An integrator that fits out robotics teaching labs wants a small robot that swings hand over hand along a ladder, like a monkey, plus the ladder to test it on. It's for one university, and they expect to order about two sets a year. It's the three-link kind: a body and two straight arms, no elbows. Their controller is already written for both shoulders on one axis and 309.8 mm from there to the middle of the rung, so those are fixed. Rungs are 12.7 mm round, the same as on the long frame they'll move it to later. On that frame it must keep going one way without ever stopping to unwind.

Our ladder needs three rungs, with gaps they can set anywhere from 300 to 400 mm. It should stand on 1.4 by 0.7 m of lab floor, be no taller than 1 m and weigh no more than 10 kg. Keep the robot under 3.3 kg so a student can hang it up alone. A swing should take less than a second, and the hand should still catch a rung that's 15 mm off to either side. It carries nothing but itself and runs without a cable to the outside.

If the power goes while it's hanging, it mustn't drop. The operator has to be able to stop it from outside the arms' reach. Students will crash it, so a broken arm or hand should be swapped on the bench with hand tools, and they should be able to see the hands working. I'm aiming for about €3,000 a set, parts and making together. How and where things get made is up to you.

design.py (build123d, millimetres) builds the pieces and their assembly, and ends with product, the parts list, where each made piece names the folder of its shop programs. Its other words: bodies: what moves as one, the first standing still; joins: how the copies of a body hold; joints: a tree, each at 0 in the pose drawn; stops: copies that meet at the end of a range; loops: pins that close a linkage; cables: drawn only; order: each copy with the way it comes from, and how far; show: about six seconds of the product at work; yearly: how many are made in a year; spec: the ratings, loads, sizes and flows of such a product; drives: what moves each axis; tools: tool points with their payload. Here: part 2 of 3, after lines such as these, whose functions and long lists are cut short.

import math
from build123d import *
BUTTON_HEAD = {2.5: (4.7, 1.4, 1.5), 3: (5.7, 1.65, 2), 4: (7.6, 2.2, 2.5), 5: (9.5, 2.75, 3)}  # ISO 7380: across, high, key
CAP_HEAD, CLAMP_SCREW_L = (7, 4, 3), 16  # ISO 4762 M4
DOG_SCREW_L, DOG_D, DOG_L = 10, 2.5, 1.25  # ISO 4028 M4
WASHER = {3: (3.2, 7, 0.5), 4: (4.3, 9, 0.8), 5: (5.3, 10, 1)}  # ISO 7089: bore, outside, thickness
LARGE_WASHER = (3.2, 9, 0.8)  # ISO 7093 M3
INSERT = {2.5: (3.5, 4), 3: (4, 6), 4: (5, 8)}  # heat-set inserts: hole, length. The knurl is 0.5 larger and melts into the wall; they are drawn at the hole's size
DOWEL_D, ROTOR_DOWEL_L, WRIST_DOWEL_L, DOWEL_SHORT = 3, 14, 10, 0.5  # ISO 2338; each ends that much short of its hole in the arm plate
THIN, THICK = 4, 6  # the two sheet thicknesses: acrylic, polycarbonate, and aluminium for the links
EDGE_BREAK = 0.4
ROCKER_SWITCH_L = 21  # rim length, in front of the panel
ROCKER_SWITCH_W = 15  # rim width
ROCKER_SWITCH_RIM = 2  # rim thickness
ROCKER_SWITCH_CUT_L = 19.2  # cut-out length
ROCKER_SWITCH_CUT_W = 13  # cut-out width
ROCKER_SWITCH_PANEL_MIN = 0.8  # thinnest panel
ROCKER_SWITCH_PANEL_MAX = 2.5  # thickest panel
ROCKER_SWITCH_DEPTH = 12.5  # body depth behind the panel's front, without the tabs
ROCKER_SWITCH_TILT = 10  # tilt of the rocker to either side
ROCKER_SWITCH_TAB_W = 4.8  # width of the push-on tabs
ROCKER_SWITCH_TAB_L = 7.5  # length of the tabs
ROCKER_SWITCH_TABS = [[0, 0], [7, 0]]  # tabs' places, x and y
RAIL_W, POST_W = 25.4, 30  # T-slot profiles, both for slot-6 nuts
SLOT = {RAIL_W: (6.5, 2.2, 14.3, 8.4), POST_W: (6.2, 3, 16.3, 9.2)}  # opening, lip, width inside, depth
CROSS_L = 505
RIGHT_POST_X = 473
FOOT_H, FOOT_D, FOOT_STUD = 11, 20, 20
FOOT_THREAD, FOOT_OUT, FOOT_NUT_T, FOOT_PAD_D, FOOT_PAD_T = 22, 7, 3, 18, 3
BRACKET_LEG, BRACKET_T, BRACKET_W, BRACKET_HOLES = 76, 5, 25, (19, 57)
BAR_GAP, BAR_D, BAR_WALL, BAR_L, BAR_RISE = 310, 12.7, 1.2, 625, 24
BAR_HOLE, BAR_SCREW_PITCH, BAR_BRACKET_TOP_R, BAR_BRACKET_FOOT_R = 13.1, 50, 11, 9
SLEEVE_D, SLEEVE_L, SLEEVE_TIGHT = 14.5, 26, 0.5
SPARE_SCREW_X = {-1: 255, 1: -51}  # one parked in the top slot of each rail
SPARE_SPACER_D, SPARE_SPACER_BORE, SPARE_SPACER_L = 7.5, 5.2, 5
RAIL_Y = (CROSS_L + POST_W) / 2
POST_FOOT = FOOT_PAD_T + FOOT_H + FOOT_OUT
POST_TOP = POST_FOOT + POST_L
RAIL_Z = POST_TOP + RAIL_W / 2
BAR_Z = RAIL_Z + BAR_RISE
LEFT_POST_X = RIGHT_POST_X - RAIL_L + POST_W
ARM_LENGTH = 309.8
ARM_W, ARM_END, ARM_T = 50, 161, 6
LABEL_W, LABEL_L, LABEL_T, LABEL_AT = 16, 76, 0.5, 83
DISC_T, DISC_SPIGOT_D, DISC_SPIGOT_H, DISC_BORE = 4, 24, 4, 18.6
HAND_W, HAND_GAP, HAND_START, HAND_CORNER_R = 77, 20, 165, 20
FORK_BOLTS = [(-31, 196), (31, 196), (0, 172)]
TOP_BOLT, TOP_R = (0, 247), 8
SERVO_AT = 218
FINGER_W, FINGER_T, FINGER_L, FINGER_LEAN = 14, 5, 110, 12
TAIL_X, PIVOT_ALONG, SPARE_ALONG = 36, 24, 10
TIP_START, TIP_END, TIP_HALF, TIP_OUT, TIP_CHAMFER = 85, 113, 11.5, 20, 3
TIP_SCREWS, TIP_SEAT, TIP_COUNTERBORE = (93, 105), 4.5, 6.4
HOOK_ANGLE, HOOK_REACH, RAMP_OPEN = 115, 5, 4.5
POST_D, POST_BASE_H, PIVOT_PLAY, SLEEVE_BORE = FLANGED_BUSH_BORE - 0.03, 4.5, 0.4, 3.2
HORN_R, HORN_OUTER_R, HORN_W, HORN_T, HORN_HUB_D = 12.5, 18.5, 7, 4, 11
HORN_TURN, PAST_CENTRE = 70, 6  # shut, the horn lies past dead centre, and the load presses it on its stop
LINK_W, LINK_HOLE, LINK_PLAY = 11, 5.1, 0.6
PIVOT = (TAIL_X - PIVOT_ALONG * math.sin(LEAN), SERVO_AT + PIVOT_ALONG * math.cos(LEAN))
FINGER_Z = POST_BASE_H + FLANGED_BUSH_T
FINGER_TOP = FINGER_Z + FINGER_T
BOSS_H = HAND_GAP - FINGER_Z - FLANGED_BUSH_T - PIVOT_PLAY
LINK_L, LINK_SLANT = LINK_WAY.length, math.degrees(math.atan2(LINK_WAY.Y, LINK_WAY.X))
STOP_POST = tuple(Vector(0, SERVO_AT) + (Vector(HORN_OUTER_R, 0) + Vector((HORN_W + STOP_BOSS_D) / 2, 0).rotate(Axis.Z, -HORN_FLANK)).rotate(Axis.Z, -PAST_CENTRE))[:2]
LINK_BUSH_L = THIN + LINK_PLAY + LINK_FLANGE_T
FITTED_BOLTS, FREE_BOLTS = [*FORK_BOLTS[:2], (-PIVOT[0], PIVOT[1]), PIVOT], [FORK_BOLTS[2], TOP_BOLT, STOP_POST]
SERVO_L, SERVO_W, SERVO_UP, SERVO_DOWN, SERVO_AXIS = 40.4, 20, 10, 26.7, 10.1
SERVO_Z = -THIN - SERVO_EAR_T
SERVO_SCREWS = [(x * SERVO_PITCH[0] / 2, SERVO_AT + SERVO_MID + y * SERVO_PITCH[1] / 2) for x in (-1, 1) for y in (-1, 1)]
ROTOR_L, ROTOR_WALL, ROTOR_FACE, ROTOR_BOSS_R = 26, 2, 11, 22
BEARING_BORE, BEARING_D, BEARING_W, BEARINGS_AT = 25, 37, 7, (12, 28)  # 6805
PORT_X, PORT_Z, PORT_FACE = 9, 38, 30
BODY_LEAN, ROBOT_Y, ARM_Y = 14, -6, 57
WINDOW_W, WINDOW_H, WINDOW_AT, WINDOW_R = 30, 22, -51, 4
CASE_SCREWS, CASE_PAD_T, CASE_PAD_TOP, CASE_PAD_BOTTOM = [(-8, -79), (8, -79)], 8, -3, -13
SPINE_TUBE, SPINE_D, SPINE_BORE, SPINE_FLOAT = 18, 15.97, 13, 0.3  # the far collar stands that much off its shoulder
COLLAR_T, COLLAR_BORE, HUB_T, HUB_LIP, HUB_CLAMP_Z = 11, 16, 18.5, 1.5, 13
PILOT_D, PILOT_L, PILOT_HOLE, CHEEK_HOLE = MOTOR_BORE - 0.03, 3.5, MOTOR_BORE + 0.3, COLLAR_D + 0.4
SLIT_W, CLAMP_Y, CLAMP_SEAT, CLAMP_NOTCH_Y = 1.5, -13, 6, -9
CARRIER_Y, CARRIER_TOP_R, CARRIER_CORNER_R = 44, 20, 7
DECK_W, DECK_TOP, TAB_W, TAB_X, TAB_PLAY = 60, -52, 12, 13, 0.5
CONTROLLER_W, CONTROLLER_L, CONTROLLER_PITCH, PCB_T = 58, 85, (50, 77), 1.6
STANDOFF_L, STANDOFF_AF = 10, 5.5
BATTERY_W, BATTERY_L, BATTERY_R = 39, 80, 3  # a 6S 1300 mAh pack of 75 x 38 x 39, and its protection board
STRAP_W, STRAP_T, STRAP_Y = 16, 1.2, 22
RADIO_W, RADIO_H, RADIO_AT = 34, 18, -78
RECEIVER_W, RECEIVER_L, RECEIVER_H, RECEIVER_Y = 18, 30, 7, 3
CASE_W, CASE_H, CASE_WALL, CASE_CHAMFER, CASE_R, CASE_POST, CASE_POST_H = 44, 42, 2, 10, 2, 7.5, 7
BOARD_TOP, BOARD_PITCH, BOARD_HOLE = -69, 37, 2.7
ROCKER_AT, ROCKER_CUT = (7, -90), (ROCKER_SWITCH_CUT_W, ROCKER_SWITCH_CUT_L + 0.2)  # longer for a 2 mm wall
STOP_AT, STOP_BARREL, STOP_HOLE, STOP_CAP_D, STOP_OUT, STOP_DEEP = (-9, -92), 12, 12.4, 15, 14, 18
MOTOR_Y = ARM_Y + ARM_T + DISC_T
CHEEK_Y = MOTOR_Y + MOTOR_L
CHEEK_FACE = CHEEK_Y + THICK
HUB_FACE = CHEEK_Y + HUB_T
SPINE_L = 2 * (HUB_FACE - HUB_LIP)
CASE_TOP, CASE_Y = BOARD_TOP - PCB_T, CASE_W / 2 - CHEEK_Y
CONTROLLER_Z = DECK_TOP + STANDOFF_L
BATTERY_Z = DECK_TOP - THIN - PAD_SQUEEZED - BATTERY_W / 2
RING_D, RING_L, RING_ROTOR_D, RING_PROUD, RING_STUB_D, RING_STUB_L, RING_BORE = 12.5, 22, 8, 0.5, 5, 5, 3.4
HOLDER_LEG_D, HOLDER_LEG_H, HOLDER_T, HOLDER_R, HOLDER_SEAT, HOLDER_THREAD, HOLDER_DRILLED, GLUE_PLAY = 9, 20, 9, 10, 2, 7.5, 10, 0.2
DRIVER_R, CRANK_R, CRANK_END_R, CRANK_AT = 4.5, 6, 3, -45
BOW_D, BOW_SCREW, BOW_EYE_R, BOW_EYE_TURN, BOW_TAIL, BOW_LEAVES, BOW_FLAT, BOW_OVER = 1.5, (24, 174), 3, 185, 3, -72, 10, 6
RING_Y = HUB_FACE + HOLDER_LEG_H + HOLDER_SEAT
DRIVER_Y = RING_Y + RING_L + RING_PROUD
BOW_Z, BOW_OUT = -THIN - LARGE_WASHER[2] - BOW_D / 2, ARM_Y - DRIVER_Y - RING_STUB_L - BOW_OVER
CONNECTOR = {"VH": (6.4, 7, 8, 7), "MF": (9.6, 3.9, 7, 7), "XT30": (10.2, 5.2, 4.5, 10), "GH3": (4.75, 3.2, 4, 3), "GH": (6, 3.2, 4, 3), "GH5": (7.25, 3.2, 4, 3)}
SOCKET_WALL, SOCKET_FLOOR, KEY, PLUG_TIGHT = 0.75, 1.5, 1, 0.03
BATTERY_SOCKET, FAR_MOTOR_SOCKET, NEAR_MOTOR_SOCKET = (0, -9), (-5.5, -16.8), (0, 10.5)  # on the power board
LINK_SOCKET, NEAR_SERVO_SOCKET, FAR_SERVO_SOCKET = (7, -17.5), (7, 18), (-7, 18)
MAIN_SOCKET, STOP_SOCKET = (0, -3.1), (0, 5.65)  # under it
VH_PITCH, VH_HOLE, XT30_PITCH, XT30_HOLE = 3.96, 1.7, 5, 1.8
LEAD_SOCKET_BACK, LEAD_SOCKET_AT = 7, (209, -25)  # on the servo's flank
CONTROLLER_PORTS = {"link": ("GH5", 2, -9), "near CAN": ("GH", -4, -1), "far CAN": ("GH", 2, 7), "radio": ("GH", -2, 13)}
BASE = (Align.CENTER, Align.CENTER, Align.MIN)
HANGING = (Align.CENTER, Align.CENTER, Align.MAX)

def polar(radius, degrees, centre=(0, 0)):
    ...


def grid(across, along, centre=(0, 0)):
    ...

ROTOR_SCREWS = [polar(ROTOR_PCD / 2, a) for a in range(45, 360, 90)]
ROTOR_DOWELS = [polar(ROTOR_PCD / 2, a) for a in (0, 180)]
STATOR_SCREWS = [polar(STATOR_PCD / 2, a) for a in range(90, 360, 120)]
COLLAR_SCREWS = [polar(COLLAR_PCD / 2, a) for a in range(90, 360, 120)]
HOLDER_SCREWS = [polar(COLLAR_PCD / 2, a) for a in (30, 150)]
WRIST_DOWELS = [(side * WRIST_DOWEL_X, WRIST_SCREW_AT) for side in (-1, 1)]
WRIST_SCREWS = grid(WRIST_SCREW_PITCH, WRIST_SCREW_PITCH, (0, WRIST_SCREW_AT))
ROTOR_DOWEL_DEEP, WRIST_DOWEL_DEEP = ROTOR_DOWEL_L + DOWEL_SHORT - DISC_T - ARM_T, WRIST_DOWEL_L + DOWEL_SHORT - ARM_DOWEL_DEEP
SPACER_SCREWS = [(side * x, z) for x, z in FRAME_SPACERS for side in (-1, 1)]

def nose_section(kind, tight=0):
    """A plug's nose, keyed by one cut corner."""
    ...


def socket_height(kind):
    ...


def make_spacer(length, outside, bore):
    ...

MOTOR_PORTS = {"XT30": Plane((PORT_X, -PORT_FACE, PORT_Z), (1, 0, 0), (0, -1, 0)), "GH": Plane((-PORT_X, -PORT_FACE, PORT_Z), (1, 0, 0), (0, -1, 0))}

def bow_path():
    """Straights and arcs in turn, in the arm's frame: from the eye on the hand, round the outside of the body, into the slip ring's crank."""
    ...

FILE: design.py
def make_case():
    """The black cup under the near motor; its rim at z = 0. The power board is its lid."""
    inside = CASE_W - 2 * CASE_WALL
    half, shelf = inside / 2, CASE_W / 2 - CASE_POST
    with BuildPart() as case:
        Box(CASE_W, CASE_W, CASE_H, align=HANGING)
        chamfer(case.edges().filter_by(Axis.Y).group_by(Axis.Z)[0], CASE_CHAMFER)
        fillet(case.edges().filter_by(Axis.Y).group_by(Axis.Z)[1], CASE_CHAMFER / 2)
        with BuildSketch(Plane.XZ) as room:
            Rectangle(inside, CASE_H - CASE_WALL, align=(Align.CENTER, Align.MAX))
            chamfer(room.vertices().group_by(Axis.Y)[0], CASE_CHAMFER - CASE_WALL / 2)
        extrude(amount=half, both=True, mode=Mode.SUBTRACT)
        for end in (-1, 1):  # corner posts, sloped underneath
            with BuildSketch(Plane.XZ.offset(end * half)):
                Polygon((half, 0), (shelf, 0), (shelf, -CASE_POST_H), (half, shelf - half - CASE_POST_H), align=None)
                mirror(about=Plane.YZ)
            extrude(amount=end * (shelf - half))
        with Locations(*grid(BOARD_PITCH, BOARD_PITCH)):
            CounterSinkHole(INSERT[2.5][0] / 2, INSERT[2.5][0] / 2 + EDGE_BREAK, INSERT[2.5][1] + 2, 90)
        with BuildSketch(Plane.YZ):  # pad for the inserts that hold the case to the cheek
            back = CASE_PAD_T - CASE_W / 2
            Polygon((-half, CASE_PAD_TOP), (back, CASE_PAD_TOP), (back, CASE_PAD_BOTTOM), (-half, CASE_PAD_BOTTOM - half - back), align=None)
        extrude(amount=shelf, both=True)
        with Locations(*[Location((x, -CASE_W / 2, z - CASE_TOP), (90, 0, 0)) for x, z in CASE_SCREWS]):
            CounterSinkHole(INSERT[3][0] / 2, INSERT[3][0] / 2 + EDGE_BREAK, CASE_PAD_T, 90)
        with BuildSketch(Plane.YZ.offset(half)):
            with Locations((ROCKER_AT[0], ROCKER_AT[1] - CASE_TOP)):  # cut-out of a 21 x 15 rocker switch
                Rectangle(*ROCKER_CUT)
            with Locations((STOP_AT[0], STOP_AT[1] - CASE_TOP)):  # 12 mm panel button
                Circle(STOP_HOLE / 2)
        extrude(amount=CASE_WALL, mode=Mode.SUBTRACT)
        with BuildSketch(Plane.YZ.offset(-half)):  # vents for the converter
            with Locations((0, -CASE_H / 2 + CASE_WALL)):
                with GridLocations(5, 0, 5, 1):
                    SlotOverall(16, 2, rotation=90)
        extrude(amount=-CASE_WALL, mode=Mode.SUBTRACT)
    return case.part


def make_power_board():
    with BuildPart() as board:
        with BuildSketch():
            RectangleRounded(CASE_W, CASE_W, CASE_R)
            with Locations(*grid(BOARD_PITCH, BOARD_PITCH)):
                Circle(BOARD_HOLE / 2, mode=Mode.SUBTRACT)
            with Locations(FAR_MOTOR_SOCKET, NEAR_MOTOR_SOCKET, MAIN_SOCKET):  # JST VH headers
                with GridLocations(VH_PITCH, 0, 2, 1):
                    Circle(VH_HOLE / 2, mode=Mode.SUBTRACT)
            with Locations(BATTERY_SOCKET):
                with GridLocations(XT30_PITCH, 0, 2, 1):
                    Circle(XT30_HOLE / 2, mode=Mode.SUBTRACT)
        extrude(amount=PCB_T)
    return board.part


def make_socket(kind, back=0):
    """One on a lead is longer at the back, where its contacts are crimped."""
    w, t, nose, _ = CONNECTOR[kind]
    with BuildPart() as socket:
        with Locations((0, 0, -back)):
            Box(w + 2 * SOCKET_WALL, t + 2 * SOCKET_WALL, socket_height(kind) + back, align=BASE)
        extrude(Plane.XY.offset(SOCKET_FLOOR) * nose_section(kind), amount=nose, mode=Mode.SUBTRACT)
    return socket.part


def make_plug(kind):
    """The socket's mouth at z = 0."""
    w, t, nose, grip = CONNECTOR[kind]
    with BuildPart() as plug:
        Box(w + SOCKET_WALL, t + SOCKET_WALL, grip, align=BASE)
        extrude(nose_section(kind, PLUG_TIGHT), amount=-nose)
    return plug.part


def make_controller():
    with BuildPart() as controller:
        with BuildSketch():
            RectangleRounded(CONTROLLER_W, CONTROLLER_L, 3)
            with Locations(*grid(*CONTROLLER_PITCH)):
                Circle(SLEEVE_BORE / 2, mode=Mode.SUBTRACT)
        extrude(amount=PCB_T)
        with Locations((0, 0, PCB_T)):
            with Locations((0, 30)):  # microcontroller
                Box(16, 16, 1.5, align=BASE)
            with Locations((0, -28)):  # inertial unit
                Box(8, 8, 2, align=BASE)
            with GridLocations(CONTROLLER_W - 8, 13, 2, 5):  # spare ports
                Box(5, 9, 4.5, align=BASE)
            for kind, x, y in CONTROLLER_PORTS.values():
                with Locations((x, y)):
                    add(make_socket(kind))
    return controller.part


RADIO_PORT = Plane((0, RADIO_H / 2 - socket_height("GH"), PCB_T + CONNECTOR["GH"][1] / 2 + SOCKET_WALL), (-1, 0, 0), (0, 1, 0)).location


def make_radio():
    with BuildPart() as radio:
        with BuildSketch():
            RectangleRounded(RADIO_W, RADIO_H, 1)
            with Locations(*[(x, z - RADIO_AT) for x, z in CASE_SCREWS]):
                Circle(SLEEVE_BORE / 2, mode=Mode.SUBTRACT)
        extrude(amount=PCB_T)
        with Locations((0, -3, PCB_T)):  # screening can
            Box(9, 10, 2, align=BASE)
        with Locations(RADIO_PORT):
            add(make_socket("GH"))
    return radio.part


def make_receiver():
    with BuildPart() as receiver:
        Box(RECEIVER_W, RECEIVER_L, RECEIVER_H, align=BASE)
        fillet(receiver.edges().filter_by(Axis.Z), 2)
    return receiver.part


BATTERY_PORT = Plane((BATTERY_W / 2, 0, 0), (0, 1, 0), (1, 0, 0))


def make_battery():
    with BuildPart() as battery:
        Box(BATTERY_W, BATTERY_L, BATTERY_W)
        fillet(battery.edges(), BATTERY_R)
        extrude(BATTERY_PORT * nose_section("XT30"), amount=-CONNECTOR["XT30"][2], mode=Mode.SUBTRACT)
    return battery.part


def make_strap():
    """Round the deck and the battery; the deck's top at z = 0."""
    high = DECK_TOP - BATTERY_Z + BATTERY_W / 2
    with BuildPart() as strap:
        for grown, mode in ((STRAP_T, Mode.ADD), (0, Mode.SUBTRACT)):
            with BuildSketch(Plane.XZ) as loop:
                with Locations((0, -high / 2)):
                    Rectangle(BATTERY_W + 2 * grown, high + 2 * grown)
                fillet(loop.vertices().group_by(Axis.Y)[0], BATTERY_R + grown)
            extrude(amount=STRAP_W / 2, both=True, mode=mode)
    return strap.part


def make_rocker_switch_housing():
    with BuildPart() as housing:
        with Locations((0, 0, ROCKER_SWITCH_RIM / 2)):
            Box(ROCKER_SWITCH_L, ROCKER_SWITCH_W, ROCKER_SWITCH_RIM)
        fillet(housing.edges().filter_by(Axis.Z), 1)
        chamfer(housing.faces().sort_by(Axis.Z)[-1].edges(), 0.5)
        with Locations((0, 0, -ROCKER_SWITCH_DEPTH / 2)):
            Box(ROCKER_SWITCH_CUT_L - 0.3, ROCKER_SWITCH_CUT_W - 0.3, ROCKER_SWITCH_DEPTH)
        with BuildSketch(Plane.XZ):  # snap wedges at both ends; their slopes take every panel thickness
            end = ROCKER_SWITCH_CUT_L / 2 - 0.2
            Polygon((end, -ROCKER_SWITCH_PANEL_MIN), (end + 0.75, -ROCKER_SWITCH_PANEL_MAX - 0.4), (end, -ROCKER_SWITCH_DEPTH * 0.65), align=None)
            mirror(about=Plane.YZ)
        extrude(amount=ROCKER_SWITCH_CUT_W * 0.22, both=True)
        with Locations((0, 0, -2.5 - ROCKER_SWITCH_L / 10)):  # well for the rocker
            Box(ROCKER_SWITCH_CUT_L - 2.3, ROCKER_SWITCH_CUT_W - 1.7, ROCKER_SWITCH_L, align=(Align.CENTER, Align.CENTER, Align.MIN), mode=Mode.SUBTRACT)
        with Locations(Location((0, 0, ROCKER_SWITCH_RIM / 2), (90, 0, 0))):
            Cylinder(0.65, ROCKER_SWITCH_CUT_W - 0.8, mode=Mode.SUBTRACT)  # the rocker's pivots snap in here
        with Locations(*[(x, y, -ROCKER_SWITCH_DEPTH - ROCKER_SWITCH_TAB_L / 2) for x, y in ROCKER_SWITCH_TABS]):
            Box(0.8, ROCKER_SWITCH_TAB_W, ROCKER_SWITCH_TAB_L)
        with Locations(*[Location((x, y, -ROCKER_SWITCH_DEPTH - ROCKER_SWITCH_TAB_L * 0.6), (0, 90, 0)) for x, y in ROCKER_SWITCH_TABS]):
            Cylinder(ROCKER_SWITCH_TAB_W / 7, 2, mode=Mode.SUBTRACT)
    return housing.part


def make_rocker_switch_rocker():
    r, slope = ROCKER_SWITCH_CUT_L / 2 - 1.3, math.tan(math.radians(ROCKER_SWITCH_TILT))
    top = ROCKER_SWITCH_RIM / 2 + 0.3  # height of the V's bottom above the pivot
    with BuildPart() as level:
        with BuildSketch(Plane.XZ):
            Circle(r)
            Polygon((0, top), (r, top + r * slope), (r, -2), (-r, -2), (-r, top + r * slope), align=None, mode=Mode.INTERSECT)
        extrude(amount=ROCKER_SWITCH_CUT_W / 2 - 1, both=True)
        with Locations(Location((0, 0, 0), (90, 0, 0))):
            Cylinder(0.6, ROCKER_SWITCH_CUT_W - 0.9)
        with BuildSketch(Plane(Location((0.55 * r, 0, top + 0.55 * r * slope), (0, -ROCKER_SWITCH_TILT, 0)))):
            Rectangle(r * 0.4, 0.6)  # I: on
        extrude(amount=-0.2, mode=Mode.SUBTRACT)
        with BuildSketch(Plane(Location((-0.55 * r, 0, top + 0.55 * r * slope), (0, ROCKER_SWITCH_TILT, 0)))):
            Circle(r * 0.2)  # O: off
            Circle(r * 0.2 - 0.5, mode=Mode.SUBTRACT)
        extrude(amount=-0.2, mode=Mode.SUBTRACT)
    with BuildPart() as rocker:
        with Locations(Location((0, 0, ROCKER_SWITCH_RIM / 2), (0, -ROCKER_SWITCH_TILT, 0))):
            add(level.part)
    return rocker.part


def make_stop_body():
    with BuildPart() as body:
        Cylinder(STOP_BARREL / 2 + 1, 1.5, align=BASE)
        Cylinder(STOP_BARREL / 2, STOP_BARREL, align=HANGING)
        Cylinder(STOP_BARREL / 2 - 1, STOP_DEEP, align=HANGING)
        with Locations((-2.5, 0, -STOP_DEEP), (2.5, 0, -STOP_DEEP)):  # tabs
            Box(0.5, 2.2, 5, align=HANGING)
        Hole(4, 3)
    return body.part


def make_stop_cap():
    with BuildPart() as cap:
        with Locations((0, 0, STOP_OUT)):
            Cylinder(STOP_CAP_D / 2, STOP_OUT - 4, align=HANGING)
            fillet(cap.edges().sort_by(Axis.Z)[-1], 4)
            Cylinder(4, STOP_OUT + 1, align=HANGING)
    return cap.part


def make_stop_nut():
    with BuildPart() as nut:
        with BuildSketch():
            RegularPolygon(STOP_BARREL / 2 + 1, 6, major_radius=False, rotation=30)
            Circle(STOP_BARREL / 2, mode=Mode.SUBTRACT)
        extrude(amount=-3)
    return nut.part


# ---------------------------------------------------------------- standard parts
def make_screw(d, length):
    across, high, key = BUTTON_HEAD[d]
    with BuildPart() as screw:
        with BuildSketch(Plane.XZ):
            with BuildLine():
                Polyline((across / 5, high), (0, high), (0, -length), (d / 2, -length), (d / 2, 0), (across / 2, 0), (across / 2, high / 7))
                RadiusArc((across / 2, high / 7), (across / 5, high), -across / 2)
            make_face()
        revolve(axis=Axis.Z)
        with BuildSketch(Plane.XY.offset(high)):
            RegularPolygon(key / 2, 6, major_radius=False)
        extrude(amount=-high * 0.6, mode=Mode.SUBTRACT)
    return screw.part


def make_clamp_screw():
    across, high, key = CAP_HEAD
    with BuildPart() as screw:
        Cylinder(across / 2, high, align=BASE)
        chamfer(screw.edges().sort_by(Axis.Z)[-1], high / 10)
        Cylinder(4 / 2, CLAMP_SCREW_L, align=HANGING)
        with BuildSketch(Plane.XY.offset(high)):
            RegularPolygon(key / 2, 6, major_radius=False)
        extrude(amount=-high / 2, mode=Mode.SUBTRACT)
    return screw.part


def make_dog_screw():
    with BuildPart() as screw:
        Cylinder(4 / 2, DOG_SCREW_L - DOG_L, align=HANGING)
        Cylinder(DOG_D / 2, DOG_SCREW_L, align=HANGING)
        with BuildSketch():
            RegularPolygon(1, 6, major_radius=False)
        extrude(amount=-2.5, mode=Mode.SUBTRACT)
    return screw.part


def make_dowel(length):
    with BuildPart() as dowel:
        Cylinder(DOWEL_D / 2, length, align=BASE)
        chamfer(dowel.edges().filter_by(GeomType.CIRCLE), DOWEL_D / 10)
    return dowel.part


def make_locknut():
    with BuildPart() as nut:
        with BuildSketch():
            RegularPolygon(5.5 / 2, 6, major_radius=False)
        extrude(amount=2.4)
        Cylinder(5.2 / 2, 4, align=BASE)
        Hole(3 / 2)
    return nut.part


def make_washer(bore, outside, thick):
    return make_spacer(thick, outside, bore)


def make_insert(d):
    outside, length = INSERT[d]
    with BuildPart() as insert:
        Cylinder(outside / 2, length, align=HANGING)
        Hole(d / 2)
    return insert.part


def make_standoff():
    with BuildPart() as standoff:
        with BuildSketch():
            RegularPolygon(STANDOFF_AF / 2, 6, major_radius=False, rotation=30)
            Circle(3 / 2, mode=Mode.SUBTRACT)
        extrude(amount=STANDOFF_L)
    return standoff.part


# ---------------------------------------------------------------- where everything sits, and in which order it goes there
places, bodies, joins, joints, stops, loops = {}, {"stand": []}, [], [], [], []
FLIP = Rot(180, 0, 0)
UP, DOWN, RIGHT, LEFT, BACK, FRONT = (0, 0, 1), (0, 0, -1), (1, 0, 0), (-1, 0, 0), (0, 1, 0), (0, -1, 0)
SIDES = {"near": -1, "far": 1}


def frame(origin, x_dir, z_dir):
    return Plane(origin, x_dir, z_dir).location


def point(place, at=(0, 0, 0)):
    return [round(v, 3) for v in (place * Pos(*at)).position]


def way(place, along=UP):
    return [round(v, 6) for v in (place * Pos(*along)).position - place.position]


def copy(piece, place, body):
    """Adds a copy of the piece to a body, and gives its name."""
    places.setdefault(piece, []).append(place)
    name = f"{piece}-{len(places[piece])}"
    bodies.setdefault(body, []).append(name)
    return name


def put(names, place, travel, along=UP):
    return {"put": names, "from": way(place, along), "travel": travel}


def fit(steps, piece, spots, body, travel, along=UP):
    """Adds a copy at each spot, and the step that brings them there along their own axis."""
    names = [copy(piece, spot, body) for spot in spots]
    steps.append(put(names, spots[0], travel, along))
    return names


def screw_down(steps, screw, spots, body, washer=None):
    """Screws, on washers of that size if one is given, into the faces at the spots."""
    if washer:
        fit(steps, f"Washer M{washer}", spots, body, 5)
        spots = [spot * Pos(0, 0, WASHER[washer][2]) for spot in spots]
    return fit(steps, screw, spots, body, int(screw.rpartition("x")[2]) + 2)


def lock(steps, spots, body):
    """Locknuts on polycarbonate, each on a washer."""
    fit(steps, "Washer M3", spots, body, 8)
    fit(steps, "Locknut M3", [spot * Pos(0, 0, WASHER[3][2]) for spot in spots], body, 8)


def dowels(steps, length, spots, host, join, hand):
    """Set in the host; the arm plate's screws draw it on to them later."""
    for pin in fit(steps, f"Dowel {DOWEL_D}x{length}", spots, f"{hand} arm", length):
        joins.extend([[pin, host, join], [pin, f"Arm plate-{list(SIDES).index(hand) + 1}", "press"]])


def melt_in(steps, size, spots, host, body):
    joins.extend([insert, host, "press"] for insert in fit(steps, f"Insert M{size}", spots, body, INSERT[size][1] + 2))  # knurled, and melted in with an iron


def plug_in(steps, piece, kind, mouth, socket, body="body"):
    plug, = fit(steps, piece, [mouth], body, CONNECTOR[kind][2] + 1)
    joins.append([plug, socket, "press"])  # the JST and Micro-Fit plugs latch, the XT30 plugs hold by their contacts


def group(name, steps):
    return {"group": name, "steps": steps}


def hinge(name, on, moves, place, **more):
    joints.append({"name": name, "type": "hinge", "on": on, "moves": moves, "at": point(place), "axis": list(BACK), **more})


# The ladder. A corner's x runs away from the post and its y down the post.
def corner(x, y, outward):
    return frame((x, y, 0), outward, Vector(outward).cross(Vector(DOWN)))


def under_beam(place):
    return [place * frame((at, 0, 0), RIGHT, BACK) for at in BRACKET_HOLES]


def on_post(place):
    return [place * frame((0, at, 0), BACK, RIGHT) for at in BRACKET_HOLES]


def slide_nuts(steps, profile, faces, along, travel):
    names = [copy("T-nut", face * Pos(0, 0, -SLOT[profile][1]), "stand") for face in faces]
    steps.append(put(names, Location(), travel, along))


def screw_to_slot(steps, faces, through):
    screw_down(steps, "Black screw M5x12", [face * Pos(0, 0, through) for face in faces], "stand")


def levelling_foot(steps, post_end):
    top = post_end * Pos(0, 0, -FOOT_OUT)
    foot, name = copy("Levelling foot", top, "stand"), f"foot {len(places['Post'])}"
    parts = [{"put": [foot]}]
    fit(parts, "Foot nut", [post_end * Pos(0, 0, -FOOT_NUT_T)], "stand", FOOT_STUD)
    joins.append([*fit(parts, "Foot pad", [top * Pos(0, 0, -FOOT_H)], "stand", 5, DOWN), foot, "glue"])
    steps += [group(name, parts), put([f"@{name}"], post_end, FOOT_STUD, DOWN)]


def gusset_place(x, side):
    inward = math.copysign(1, -x)
    return Pos(0, 0, POST_TOP) * corner(x + inward * POST_W / 2, side * RAIL_Y, (inward, 0, 0))


def bar_bracket_place(x, side):
    return frame((x, side * (RAIL_Y + RAIL_W / 2), RAIL_Z), (-side, 0, 0), (0, side, 0))


def bar_bracket_faces(x, side):
    return [bar_bracket_place(x, side) * Pos(k * BAR_SCREW_PITCH / 2, 0) for k in (-1, 1)]


def end_frame(x):
    steps = [{"put": [copy("Cross member", frame((x, -CROSS_L / 2, POST_TOP - POST_W / 2), RIGHT, BACK), "stand")]}]
    for side in (-1, 1):
        angle, gusset = Pos(0, 0, POST_TOP - POST_W) * corner(x, side * CROSS_L / 2, (0, -side, 0)), gusset_place(x, side)
        slide_nuts(steps, POST_W, under_beam(angle), (0, side, 0), BRACKET_LEG)
        fit(steps, "Angle bracket", [angle], "stand", 20, BACK)
        screw_to_slot(steps, under_beam(angle), BRACKET_T)
        foot = Pos(x, side * RAIL_Y, POST_FOOT)
        post = [{"put": [copy("Post", foot, "stand")]}]
        levelling_foot(post, foot)
        slide_nuts(post, POST_W, on_post(angle) + on_post(gusset), UP, BRACKET_LEG + POST_W)
        fit(post, "Gusset", [gusset], "stand", 20, RIGHT)
        screw_to_slot(post, on_post(gusset), BRACKET_T)
        name = f"post {len(places['Post'])}"
        steps += [group(name, post), put([f"@{name}"], Location(), 30, (0, side, 0))]
        screw_to_slot(steps, on_post(angle), BRACKET_T)
    return steps


BARS_X = (-BAR_GAP, 0, BAR_GAP)


def rail(side):
    steps = [{"put": [copy("Rail", frame((LEFT_POST_X - POST_W / 2, side * RAIL_Y, RAIL_Z), BACK, RIGHT), "stand")]}]
    slide_nuts(steps, RAIL_W, under_beam(gusset_place(LEFT_POST_X, side)), LEFT, BRACKET_LEG + POST_W)
    slide_nuts(steps, RAIL_W, under_beam(gusset_place(RIGHT_POST_X, side)), RIGHT, BRACKET_LEG + POST_W)
    spare = Pos(SPARE_SCREW_X[side], side * RAIL_Y, RAIL_Z + RAIL_W / 2)
    slide_nuts(steps, RAIL_W, [spare, *[face for x in BARS_X for face in bar_bracket_faces(x, side)]], RIGHT, RIGHT_POST_X + BAR_GAP + BAR_SCREW_PITCH + POST_W)
    fit(steps, "Slot spacer", [spare], "stand", 10)
    screw_to_slot(steps, [spare], SPARE_SPACER_L)
    return steps


def bar_ends(steps, bar, x):
    for side, sleeve in ((-1, "Blue sleeve"), (1, "White sleeve")):
        fit(steps, "Bar bracket", [bar_bracket_place(x, side)], "stand", SLEEVE_L + 2 * THICK)
        joins.append([*fit(steps, sleeve, [bar_bracket_place(x, side) * Pos(0, BAR_RISE, THICK)], "stand", SLEEVE_L + 2), bar, "press"])


# The robot
ARM_ANGLE = math.degrees(math.asin(BAR_GAP / 2 / ARM_LENGTH))
SHOULDER = Pos(BAR_GAP / 2, ROBOT_Y, BAR_Z - ARM_LENGTH * math.cos(math.radians(ARM_ANGLE)))
BODY = SHOULDER * Rot(0, -BODY_LEAN, 0)
ARM = {name: SHOULDER * Rot(0, side * ARM_ANGLE, 0) * frame((0, side * ARM_Y, 0), (side, 0, 0), (0, -side, 0)) for name, side in SIDES.items()}
OUTWARD = {name: BODY * frame((0, 0, 0), (-side, 0, 0), (0, side, 0)) for name, side in SIDES.items()}
LEAD_SOCKET = frame((SERVO_W / 2 + CONNECTOR["MF"][1] / 2 + SOCKET_WALL, *LEAD_SOCKET_AT), UP, FRONT)
BOARD = BODY * Pos(0, CASE_Y, BOARD_TOP)
UNDER_BOARD = Pos(0, 0, -PCB_T) * Rot(0, 180, 0)


def finger(name, hand, turn):
    """One finger with its bushes and tip."""
    arm, body = ARM[hand], f"{name} finger"
    middle = arm * Pos(0, SERVO_AT, FINGER_Z + FINGER_T / 2) * Rot(0, 90 - 90 * turn, 0) * Pos(TAIL_X, 0) * Rot(0, 0, FINGER_LEAN)
    pivot = arm * Pos(turn * PIVOT[0], PIVOT[1], FINGER_Z)
    strip = copy("Finger", pivot * Rot(0, 0, turn * FINGER_LEAN) * Pos(0, -PIVOT_ALONG), body)
    steps = [{"put": [strip]}]
    for end in (pivot * FLIP, pivot * Pos(0, 0, BOSS_H)):
        joins.append([*fit(steps, "Pivot bush", [end], body, 8), strip, "press"])
    fit(steps, "Finger tip" if turn > 0 else "Second finger tip", [middle], body, 30, BACK)
    screw_down(steps, "Black screw M3x12", [middle * Pos(0, y) * Rot(90 + 90 * turn, 0, 0) * Pos(0, 0, FINGER_T / 2 + TIP_SEAT) for y in TIP_SCREWS], body)
    steps[-1]["travel"] = 2 * TIP_OUT
    hinge(body, f"{hand} arm", body, pivot)
    return group(body, steps)


def arm_with_hand(hand):
    arm, body, horn = ARM[hand], f"{hand} arm", f"{hand} horn"
    servo, top = arm * Pos(0, SERVO_AT, SERVO_Z), arm * Pos(0, SERVO_AT, FINGER_TOP) * Rot(0, 0, -PAST_CENTRE)
    steps = [{"put": [copy("Servo plate", arm * Pos(0, 0, -THIN), body)]}]
    case = copy("Servo case", servo, body)
    steps.append(put([case, copy("Servo output", servo * Rot(0, 0, -PAST_CENTRE), horn)], arm, 20, DOWN))
    screw_down(steps, "Black screw M3x12", [arm * Pos(x, y, SERVO_Z) * FLIP for x, y in SERVO_SCREWS], body, 3)
    lock(steps, [arm * Pos(x, y) for x, y in SERVO_SCREWS], body)
    arms, = fit(steps, "Servo horn", [top], horn, 8)
    screw_down(steps, "Screw M3x6", [top], horn, 3)
    hinge(f"{hand} gripper", body, horn, top, axis=way(top), range=[0, HORN_TURN])
    stops.append({"joint": f"{hand} gripper", "at": 0, "between": [arms, *fit(steps, "Stop post", [arm * Pos(*STOP_POST)], body, 15)]})

    wrist = copy("Wrist", arm, body)
    inserts = [{"put": [wrist]}]
    melt_in(inserts, 4, [arm * Pos(x, y) * FLIP for x, y in WRIST_SCREWS], wrist, body)
    melt_in(inserts, 3, [arm * Pos(*BOW_SCREW) * FLIP], wrist, body)
    dowels(inserts, WRIST_DOWEL_L, [arm * Pos(x, y, WRIST_DOWEL_DEEP) * FLIP for x, y in WRIST_DOWELS], wrist, "glue", hand)
    joins.extend([sleeve, wrist, "glue"] for sleeve in fit(inserts, "Wrist sleeve", [arm * Pos(x, y) for x, y in FORK_BOLTS], body, HAND_GAP + THIN + 2))
    steps += [group(f"{hand} wrist", inserts), put([f"@{hand} wrist"], arm, 25)]
    pivots = [arm * Pos(turn * PIVOT[0], PIVOT[1]) for turn in (1, -1)]
    fit(steps, "Pivot post", pivots, body, 10)
    fit(steps, "Top post", [arm * Pos(*TOP_BOLT)], body, 10)
    fingers = {f"{hand} {which}": turn for which, turn in (("first", 1), ("second", -1))}
    first, second = (finger(name, hand, turn) for name, turn in fingers.items())
    meshed = [first, second, {"put": [f"@{first['group']}"]}, put([f"@{second['group']}"], arm, 2 * HOOK_REACH + 2, LEFT)]
    steps += [group(f"{hand} fingers", meshed), put([f"@{hand} fingers"], arm, HAND_GAP + THIN)]
    for name, turn in fingers.items():
        crank = top * Rot(0, 0, 90 - 90 * turn) * Pos(HORN_R, 0) * Rot(0, 0, PAST_CENTRE + LINK_SLANT)
        fit(steps, "Link", [crank * Pos(0, 0, LINK_PLAY / 2)], f"{name} link", 10)
        for pin, carrier in ((crank, horn), (crank * Pos(LINK_L, 0), f"{name} finger")):
            fit(steps, "Link bush", [pin * Pos(0, 0, LINK_BUSH_L) * FLIP], carrier, 8, DOWN)
            screw_down(steps, "Screw M3x10", [pin * Pos(0, 0, LINK_BUSH_L)], carrier)
        hinge(f"{name} link", horn, f"{name} link", crank)
        loops.append({"between": [f"{name} link", f"{name} finger"], "at": point(crank, (LINK_L, 0, 0)), "axis": list(BACK)})

    fit(steps, "Cover plate", [arm * Pos(0, 0, HAND_GAP)], body, 10)
    for z, turned, piece, travel in ((-THIN, FLIP, "Screw M3x35", 37), (HAND_GAP + THIN, Location(), "Locknut M3", 8)):
        spots = [arm * Pos(x, y, z) * turned for x, y in FITTED_BOLTS + FREE_BOLTS]
        fit(steps, "Large washer M3", spots, body, 8)
        fit(steps, piece, [spot * Pos(0, 0, LARGE_WASHER[2]) for spot in spots], body, travel)
    socket, = fit(steps, "Lead socket", [arm * LEAD_SOCKET], body, 10, FRONT)
    joins.append([socket, case, "glue"])  # foam tape; the socket is on the servo's own lead
    plate, = fit(steps, "Arm plate", [arm * Pos(0, 0, -ARM_T)], body, 10, DOWN)
    screw_down(steps, "Black screw M4x16", [arm * Pos(x, y, -ARM_T) * FLIP for x, y in WRIST_SCREWS], body, 4)
    if hand == "near":
        joins.append([*fit(steps, "Label", [arm * Pos(0, LABEL_AT, -ARM_T) * FLIP], body, 5), plate, "glue"])
    return steps


def bottom_case():
    rim = BODY * Pos(0, CASE_Y, CASE_TOP)
    case = copy("Bottom case", rim, "body")
    steps = [{"put": [case]}]
    melt_in(steps, 2.5, [rim * Pos(x, y) for x, y in grid(BOARD_PITCH, BOARD_PITCH)], case, "body")
    melt_in(steps, 3, [OUTWARD["near"] * Pos(x, z, CHEEK_Y) for x, z in CASE_SCREWS], case, "body")
    joins.append([*fit(steps, "Stop receiver", [rim * Pos(0, RECEIVER_Y, CASE_WALL - CASE_H)], "body", CASE_H), case, "glue"])  # foam tape
    main, stop = (BODY * frame((CASE_W / 2, CASE_Y + y, z), along, RIGHT) for (y, z), along in ((ROCKER_AT, UP), (STOP_AT, BACK)))
    steps.append(put([copy("Stop button", stop, "body"), copy("Stop cap", stop, "body")], stop, 25))
    steps.append({"put": [copy("Stop nut", stop * Pos(0, 0, -CASE_WALL), "body")], "path": [way(BODY, move) for move in ((-STOP_DEEP - 4, 0, 0), (0, -STOP_AT[0], 0), (0, 0, CASE_H))]})
    steps.append(put([copy("Main switch", main, "body"), copy("Main rocker", main, "body")], main, 22))
    joins.append(["Main switch-1", case, "snap"])
    power_board(steps)
    return steps


# Socket, plug, kind and place. Outside the case only the two motors' plugs fit each other's sockets, and so do the two servos'.
TOP_SOCKETS = [
    ("Battery socket", "XT30 plug", "XT30", Pos(*BATTERY_SOCKET)), ("Link socket", "Link plug", "GH5", Pos(*LINK_SOCKET)),
    *[("Power socket", "Power plug", "VH", Pos(*at)) for at in (NEAR_MOTOR_SOCKET, FAR_MOTOR_SOCKET)],
    *[("Servo socket", "Servo plug", "MF", Pos(*at)) for at in (NEAR_SERVO_SOCKET, FAR_SERVO_SOCKET)],
]
INSIDE_SOCKETS = [("Power socket", "Power plug", "VH", Pos(*MAIN_SOCKET) * UNDER_BOARD), ("Stop socket", "Stop plug", "GH3", Pos(*STOP_SOCKET) * UNDER_BOARD)]

def power_board(steps):
    """The switches' leads are plugged in under the board before it is laid on."""
    board = copy("Power board", BOARD * Pos(0, 0, -PCB_T), "body")
    aside, on_top = [{"put": [board]}], []
    for sockets, plugged in ((TOP_SOCKETS, on_top), (INSIDE_SOCKETS, aside)):
        for piece, plug, kind, place in sockets:
            socket, = fit(aside, piece, [BOARD * place], "body", 10)
            joins.append([socket, board, "solder"])
            plug_in(plugged, plug, kind, BOARD * place * Pos(0, 0, socket_height(kind)), socket)
    steps += [group("power board", aside), put(["@power board"], BOARD, 20)]
    screw_down(steps, "Screw M2.5x6", [BOARD * Pos(x, y) for x, y in grid(BOARD_PITCH, BOARD_PITCH)], "body")
    steps += on_top


RADIO = OUTWARD["far"] * Pos(0, RADIO_AT, CHEEK_Y - STANDOFF_L) * Rot(0, 180, 0)


def cheek(hand):
    out = OUTWARD[hand]
    steps = [{"put": [copy("Cheek", out * Pos(0, 0, CHEEK_Y), "body")]}]
    outside = [out * Pos(x, z, CHEEK_FACE) for x, z in CASE_SCREWS]
    if hand == "near":
        steps += [group("bottom case", bottom_case()), put(["@bottom case"], out, 20, DOWN)]
        screw_down(steps, "Black screw M3x12", outside, "body", 3)
    else:
        fit(steps, "Standoff", [spot * Pos(0, 0, -THICK) * FLIP for spot in outside], "body", 10)
        screw_down(steps, "Screw M3x10", outside, "body", 3)
        radio, = fit(steps, "Radio module", [RADIO], "body", 10)
        screw_down(steps, "Screw M3x6", [RADIO * Pos(x, z - RADIO_AT, PCB_T) for x, z in CASE_SCREWS], "body")
        plug_in(steps, "Signal plug", "GH", RADIO * RADIO_PORT * Pos(0, 0, socket_height("GH")), radio)
    return steps


def clamp(steps, collar, name, z, keyed=True):
    """The dog point goes into its hole first, and then the slit is drawn shut."""
    if keyed:
        fit(steps, "Dog screw M4x10", [collar * frame((SPINE_D / 2 + DOG_SCREW_L - DOG_L, 0, z), BACK, RIGHT)], "body", DOG_SCREW_L + 2)
    screw_down(steps, f"Clamp screw M4x{CLAMP_SCREW_L}", [collar * frame((CLAMP_SEAT, CLAMP_Y, z), BACK, RIGHT)], "body")
    joins.append([name, "Spine-1", "clamp"])


def shoulder(hand):
    """A motor with its arm on the rotor and its cheek on the stator."""
    out, arm, moving = OUTWARD[hand], ARM[hand], f"{hand} arm"
    fixed, turning = out * Pos(0, 0, MOTOR_Y), arm * Pos(0, 0, -ARM_T - DISC_T) * Rot(0, 180, 0)
    unit = [copy(piece, fixed, "body") for piece in ("Motor stator", "Motor winding", "Motor driver")]
    unit += [copy(piece, turning, moving) for piece in ("Motor rotor", "Motor magnets")]
    for z in BEARINGS_AT:
        unit += [copy("Motor bearing outer ring", fixed * Pos(0, 0, z), "body"), copy("Motor bearing inner ring", turning * Pos(0, 0, z), moving)]
    steps = [{"put": unit}]
    for piece, kind in (("XT30 plug", "XT30"), ("Signal plug", "GH")):
        plug_in(steps, piece, kind, fixed * MOTOR_PORTS[kind].location, unit[0])
    dowels(steps, ROTOR_DOWEL_L, [turning * Pos(x, y, ROTOR_DOWEL_DEEP) * FLIP for x, y in ROTOR_DOWELS], unit[3], "press", hand)
    fit(steps, "Shoulder disc", [arm * Pos(0, 0, -ARM_T - DISC_T)], moving, 10)
    steps += [group(f"{hand} arm", arm_with_hand(hand)), put([f"@{hand} arm"], arm, 10)]
    screw_down(steps, "Screw M4x20", [arm * Pos(x, y) for x, y in ROTOR_SCREWS], moving, 4)
    steps += [group(f"{hand} cheek", cheek(hand)), put([f"@{hand} cheek"], out, 50)]
    screw_down(steps, "Screw M4x16", [out * Pos(x, y, CHEEK_FACE) for x, y in STATOR_SCREWS], "body", 4)
    return steps


def hub(steps, hand):
    """The hub is clamped on the spine's end, and then its screws draw the stator on to the pilot."""
    face = OUTWARD[hand] * Pos(0, 0, CHEEK_Y)
    clamp(steps, face, *fit(steps, "Motor hub", [face], "body", HUB_T + PILOT_L), HUB_CLAMP_Z)
    screw_down(steps, "Screw M3x25", [face * Pos(x, y, HUB_T) for x, y in COLLAR_SCREWS], "body")


def slip_ring(steps, hand):
    """Holder, slip ring, bow and lead. With its plugs pulled, this comes off again as one, by three screws."""
    out, arm, moving = OUTWARD[hand], ARM[hand], f"{hand} arm"
    turning = arm * Pos(0, 0, ARM_Y - DRIVER_Y) * Rot(0, 0, CRANK_AT) * FLIP
    holder, stator, rotor = copy("Ring holder", out * Pos(0, 0, HUB_FACE), "body"), copy("Slip ring", out * Pos(0, 0, RING_Y), "body"), copy("Slip ring rotor", turning, moving)
    parts = [{"put": [holder]}, put([stator, rotor], out, HOLDER_T)]
    crank, = fit(parts, "Ring crank", [turning], moving, RING_STUB_L + 2)
    steps += [group(f"{hand} slip ring", parts), put([f"@{hand} slip ring"], out, 10)]
    screw_down(steps, "Screw M3x35", [out * Pos(x, y, HUB_FACE + HOLDER_LEG_H + HOLDER_T) for x, y in HOLDER_SCREWS], "body")
    eye = arm * Pos(*BOW_SCREW, -THIN) * FLIP
    fit(steps, "Large washer M3", [eye], moving, 5)
    bow, = fit(steps, "Lead bow", [arm], moving, RING_STUB_L + 2, DOWN)
    on_eye = eye * Pos(0, 0, LARGE_WASHER[2] + BOW_D)
    fit(steps, "Large washer M3", [on_eye], moving, 5)
    screw_down(steps, "Black screw M3x12", [on_eye * Pos(0, 0, LARGE_WASHER[2])], moving)
    joins.extend([[stator, holder, "glue"], [crank, rotor, "glue"], [bow, crank, "glue"]])
    plug_in(steps, "Servo plug", "MF", arm * LEAD_SOCKET * Pos(0, 0, socket_height("MF")), f"Lead socket-{len(places['Lead socket'])}", moving)


CONTROLLER = BODY * Pos(0, 0, CONTROLLER_Z)
BATTERY = BODY * Pos(0, 0, BATTERY_Z)


def deck():
    underside = BODY * Pos(0, 0, DECK_TOP - THIN)
    steps = [{"put": [copy("Deck", underside, "body")]}]
    spots = grid(*CONTROLLER_PITCH)
    fit(steps, "Standoff", [BODY * Pos(x, y, DECK_TOP) for x, y in spots], "body", 10)
    screw_down(steps, "Screw M3x8", [underside * Pos(x, y) * FLIP for x, y in spots], "body")
    joins.append([*fit(steps, "Battery pad", [underside * FLIP], "body", 5), "Deck-1", "glue"])
    controller, = fit(steps, "Controller", [CONTROLLER], "body", 10)
    screw_down(steps, "Screw M3x6", [CONTROLLER * Pos(x, y, PCB_T) for x, y in spots], "body")
    for kind, x, y in CONTROLLER_PORTS.values():
        plug_in(steps, "Link plug" if kind == "GH5" else "Signal plug", kind, CONTROLLER * Pos(x, y, PCB_T + socket_height(kind)), controller)
    return steps


def robot():
    steps = [{"put": [copy("Spine", OUTWARD["near"], "body")]}]
    faces = {hand: out * Pos(0, 0, CARRIER_Y) * Rot(0, 180, 0) for hand, out in OUTWARD.items()}
    near, far = (fit(steps, "Collar", [face], "body", SPINE_L / 2, DOWN)[0] for face in faces.values())
    clamp(steps, faces["near"], near, COLLAR_T / 2)
    for hand, out in OUTWARD.items():
        if hand == "far":
            steps += [group("deck", deck()), put(["@deck"], BODY, 10, BACK)]
        joins.append([*fit(steps, "Carrier plate", [out * Pos(0, 0, CARRIER_Y)], "body", SPINE_L / 2), "Deck-1", "glue"])  # epoxy round the tabs: the inertial unit must not rattle
        screw_down(steps, "Screw M3x20", [out * Pos(x, y, CARRIER_Y + THIN) for x, y in COLLAR_SCREWS], "body", 3)
        for x, y in COLLAR_SCREWS:
            steps.append({"put": [copy("Locknut M3", out * Pos(x, y, CARRIER_Y - COLLAR_T) * FLIP, "body")], "path": [way(out, (0, 0, -8)), way(out, (3 * x, 3 * y, 0))]})
        if hand == "near":
            fit(steps, "Frame spacer", [out * Pos(x, y) for x, y in SPACER_SCREWS], "body", 10, DOWN)
        screw_down(steps, "Black screw M4x12", [out * Pos(x, y, CARRIER_Y + THIN) for x, y in SPACER_SCREWS], "body", 4)
    clamp(steps, faces["far"], far, COLLAR_T / 2, keyed=False)  # last, where the frame spacers have put it
    for hand, out in OUTWARD.items():
        steps += [group(f"{hand} side", shoulder(hand)), put([f"@{hand} side"], out, SPINE_L / 2)]
        hub(steps, hand)
        slip_ring(steps, hand)
    battery, = fit(steps, "Battery", [BATTERY], "body", DECK_W, RIGHT)
    for y in (-STRAP_Y, STRAP_Y):
        strap = copy("Battery strap", BODY * Pos(0, y, DECK_TOP), "body")
        steps.append({"put": [strap], "in_place": "wound"})
        joins.extend([[strap, battery, "tie"], [strap, "Deck-1", "tie"]])  # closed by hook and loop, and opened to change the pack
    plug_in(steps, "XT30 plug", "XT30", BATTERY * BATTERY_PORT.location, battery)
    return steps


def ladder():
    """The frame, the free bar, and last the robot with the two bars that it holds."""
    steps = [group("left end", end_frame(LEFT_POST_X)), group("right end", end_frame(RIGHT_POST_X)), {"put": ["@left end", "@right end"]}]
    for name, side in SIDES.items():
        steps += [group(f"{name} rail", rail(side)), put([f"@{name} rail"], Location(), 30)]
        screw_to_slot(steps, [face for x in (LEFT_POST_X, RIGHT_POST_X) for face in under_beam(gusset_place(x, side))], BRACKET_T)
    bars = [copy("Bar", frame((x, 0, BAR_Z), RIGHT, BACK), "stand") for x in BARS_X]
    free, held = [{"put": bars[:1]}], robot()
    bar_ends(free, bars[0], BARS_X[0])
    for bar, x in zip(bars[1:], BARS_X[1:]):
        held.append(put([bar], Location(), BAR_L, BACK))  # in use the hands open and close on bars that are already up
        bar_ends(held, bar, x)
    steps += [group("free bar", free), put(["@free bar"], Location(), 40), group("robot", held), put(["@robot"], Location(), 450)]
    for side in SIDES.values():
        screw_down(steps, "Black screw M5x14", [face * Pos(0, 0, THICK) for x in BARS_X for face in bar_bracket_faces(x, side)], "stand", 5)
    return steps


GRIP = (0, ARM_LENGTH, FINGER_Z + FINGER_T / 2)
FREE_SWING = 82
# The closed hand turns freely on its bar, either way until the motors meet the next bar. At rest the other hand holds it.
hinge("bar pivot", "stand", "near arm", ARM["near"] * Pos(*GRIP), range=[ARM_ANGLE - FREE_SWING, ARM_ANGLE + FREE_SWING],
      after={"far gripper": HORN_TURN, "far shoulder": -2 * ARM_ANGLE}, holds_by=["Second finger tip-2", "Bar-3"])
# Each shoulder gains a turn every two swings. The slip rings let it turn without end, so the encoder's angle within one turn is all that the controller needs.
hinge("near shoulder", "near arm", "body", OUTWARD["near"] * Pos(0, 0, MOTOR_Y + ROTOR_L))
hinge("far shoulder", "body", "far arm", OUTWARD["far"] * Pos(0, 0, MOTOR_Y + ROTOR_L))
order = ladder()


def on(place, stations, body="body"):
    return [[body, point(place, at), way(place, Vector(along).normalized())] for at, along in stations]


def backward(through):
    return [[body, at, [-v for v in along]] for body, at, along in reversed(through)]


def cable(d, colour, *parts):
    return {"d": d, "finish": f"{colour} plastic", "through": [station for part in parts for station in part]}


def lead(d, colours, *parts):
    """Cores of those colours, laid side by side round one way."""
    cores, across = [[] for _ in colours], Vector(1, 1, 1)
    radius = d / 2 / math.sin(math.pi / len(colours))
    for body, at, along in cable(d, colours[0], *parts)["through"]:
        across = (across - Vector(along) * across.dot(Vector(along))).normalized()
        section = Plane(at, across, along).location
        for k, core in enumerate(cores):
            core.append([body, point(section, polar(radius, 360 * k / len(colours))), along])
    return [cable(d, colour, core) for colour, core in zip(colours, cores)]


def plug_top(kind):
    return socket_height(kind) + CONNECTOR[kind][3]


def into_spine(start, side, bore, bend):
    """Up through the spine's slot, and along the place in its bore."""
    x, y, _ = start
    return on(BODY, [(start, UP), ((x * 0.7, y, bore[1] - bend), UP), ((bore[0], y + side * bend, bore[1]), (0, side, 0))])


def from_controller(port, side, bore, bend):
    kind, x, y = CONTROLLER_PORTS[port]
    return into_spine((x, y, CONTROLLER_Z + PCB_T + plug_top(kind)), side, bore, bend)


def round_cheek(side, bore, x, z, bend):
    """Out of the spine's end, down before the cheek, and in through its window."""
    end, apex = side * HUB_FACE, side * (HUB_FACE + bend)
    return on(BODY, [((bore[0], end, bore[1]), (0, side, 0)), ((bore[0], apex, bore[1] - bend), DOWN), ((x, apex, z + bend), DOWN), ((x, end, z), (0, -side, 0))])


def down_to_board(kind, at, z, pin=0):
    top = BOARD_TOP + plug_top(kind)
    return on(BODY, [((at[0] + pin, CASE_Y + at[1] - (z - top), z), BACK), ((at[0] + pin, CASE_Y + at[1], top), DOWN)])


def up_to_motor(side, kind, z):
    x, y, end = point(BODY.inverse() * OUTWARD["near" if side < 0 else "far"] * Pos(0, 0, MOTOR_Y) * MOTOR_PORTS[kind].location, (0, 0, CONNECTOR[kind][3]))
    return on(BODY, [((x, y + side * (end - z), z), (0, -side, 0)), ((x, y, end), UP)])


def battery_wire(colour, y, pin, bore):
    plug, bend, over = BATTERY_W / 2 + CONNECTOR["XT30"][3], 7, -31
    rise = on(BODY, [((plug, y, BATTERY_Z), RIGHT), ((plug + bend, y, BATTERY_Z + bend), UP), ((plug + bend, y, over - bend), UP), ((plug, y, over), LEFT), ((2 + bend, y, over), LEFT)])
    return cable(2.3, colour, rise, into_spine((2, y, over + bend), -1, bore, bend), round_cheek(-1, bore, BATTERY_SOCKET[0] + pin, -45, 8), down_to_board("XT30", BATTERY_SOCKET, -45, pin))


def on_board(stations):
    """Stations over and under the power board: x and y as on the board, z as on the body."""
    return on(BODY * Pos(0, CASE_Y), stations)


def near_motor_wire(colour, pin):
    (x, y), port = NEAR_MOTOR_SOCKET, -MOTOR_Y - PORT_Z - CASE_Y
    return cable(1.8, colour, on_board([((x + pin, y, BOARD_TOP + plug_top("VH")), UP), ((x + 6 + pin, y - 4 + pin, -46), (1, -0.8, 0)), ((22 + pin, -7, -48), (0, -1, 0)),
                                        ((PORT_X + 6 + pin, port - pin, -46.5), LEFT), ((PORT_X + pin, port, -PORT_FACE - CONNECTOR["XT30"][3]), UP)]))


def servo_tail(hand):
    """The servo's own lead, to the socket on its flank."""
    end, z = SERVO_AT + SERVO_AXIS, SERVO_Z - SERVO_DOWN + 4
    x, back, height = point(LEAD_SOCKET, (0, 0, -LEAD_SOCKET_BACK))
    return on(ARM[hand], [((0, end, z), BACK), ((x / 2, end + x / 2, z + 1), RIGHT), ((x, end, height), FRONT), ((x, back, height), FRONT)], f"{hand} arm")


def along_bow(hand):
    """From the plug on the hand, along the outer side of the bow, into the slip ring's rotor. All of it turns with the arm."""
    stations = [(point(LEAD_SOCKET, (0, 0, plug_top("MF"))), FRONT)]
    for part in bow_path()[4:-2]:
        along = part % 0.5
        outside = (Vector(DOWN) - along * along.dot(Vector(DOWN))).normalized()
        stations.append((tuple(part @ 0.5 + outside * (BOW_D / 2 + SERVO_CORE + 0.2)), tuple(along)))
    stations += [((*polar(CRANK_R, CRANK_AT), BOW_OUT - 2.5), polar(-1, CRANK_AT)), ((0, 0, ARM_Y - DRIVER_Y - RING_STUB_L), UP)]
    return on(ARM[hand], stations, f"{hand} arm")


def to_servo_socket(side, at):
    """In by the side of the cheek's window, past the other plugs."""
    return on_board([((side * WINDOW_SIDE, -CASE_W / 2, SERVO_LEAD_Z), BACK), ((side * WINDOW_SIDE, 0, SERVO_LEAD_Z), BACK)]) + down_to_board("MF", at, -48.5)


def main_switch_wire(pin, up):
    """It has a loop, as the stop wires have, so that the board lifts off 40 mm and the plug can be pulled."""
    (x, y), tab = MAIN_SOCKET, (CASE_W / 2 - ROCKER_SWITCH_DEPTH - ROCKER_SWITCH_TAB_L, ROCKER_AT[0], ROCKER_AT[1] + up)
    return cable(1.9, "#b01820", on_board([((x + pin, y, CASE_TOP - plug_top("VH")), DOWN), ((x + pin - 6, y, -97 - pin), LEFT), ((-14 - pin, y + 7, -97), BACK),
                                           ((-12, 16 + pin, -91), (0.3, 0.3, 1)), ((tab[0] - 6, tab[1] + 1, tab[2]), (1, -0.4, 0)), (tab, RIGHT)]))


def stop_wire(colour, pin, *end):
    x, y = STOP_SOCKET
    return cable(0.9, colour, on_board([((x + pin, y, CASE_TOP - plug_top("GH3")), DOWN), ((x - 2 + pin, y + 7, -83), (-0.5, 1, 0)), ((-11, 16 + pin, -82), LEFT),
                                        ((-17 - pin, 2, -81), FRONT), ((-15 - pin, -15, -89), DOWN), *end]))


# Each cable's place in the spine's bore. The finished leads are drawn through plug first, one by one, before the ring holders go on: XT30 (12.5 across corners), Micro-Fit, GH.
# Pulled from their sockets, the plugs also pass hub and motor, so that a side slides off for a new arm plate. The order fits the plugs without their leads
IN_BORE = {"link": (2.6, -2.8), "plus": (-0.6, -4), "minus": (-3.3, -2.2), "near CAN": (0, 0), "far motor": (-3.5, 1.3), "far servo": (-0.5, 3.9), "far CAN": (1.5, -3.6), "radio": (-2, -3.4)}
WINDOW_SIDE, SERVO_LEAD_Z = WINDOW_W / 2 - 2.5, -53
STOP_TABS = [(CASE_W / 2 - STOP_DEEP - 5, STOP_AT[0] + y, STOP_AT[1]) for y in (-2.5, 2.5)]
RECEIVER_TOP = CASE_TOP - CASE_H + CASE_WALL + RECEIVER_H
SERVO_CORE, SERVO_CORES = 1.4, ("#3a2014", "#701414", "#b86420")  # ground, supply, pulse
RADIO_PLUG = point(BODY.inverse() * RADIO * RADIO_PORT, (0, 0, plug_top("GH")))
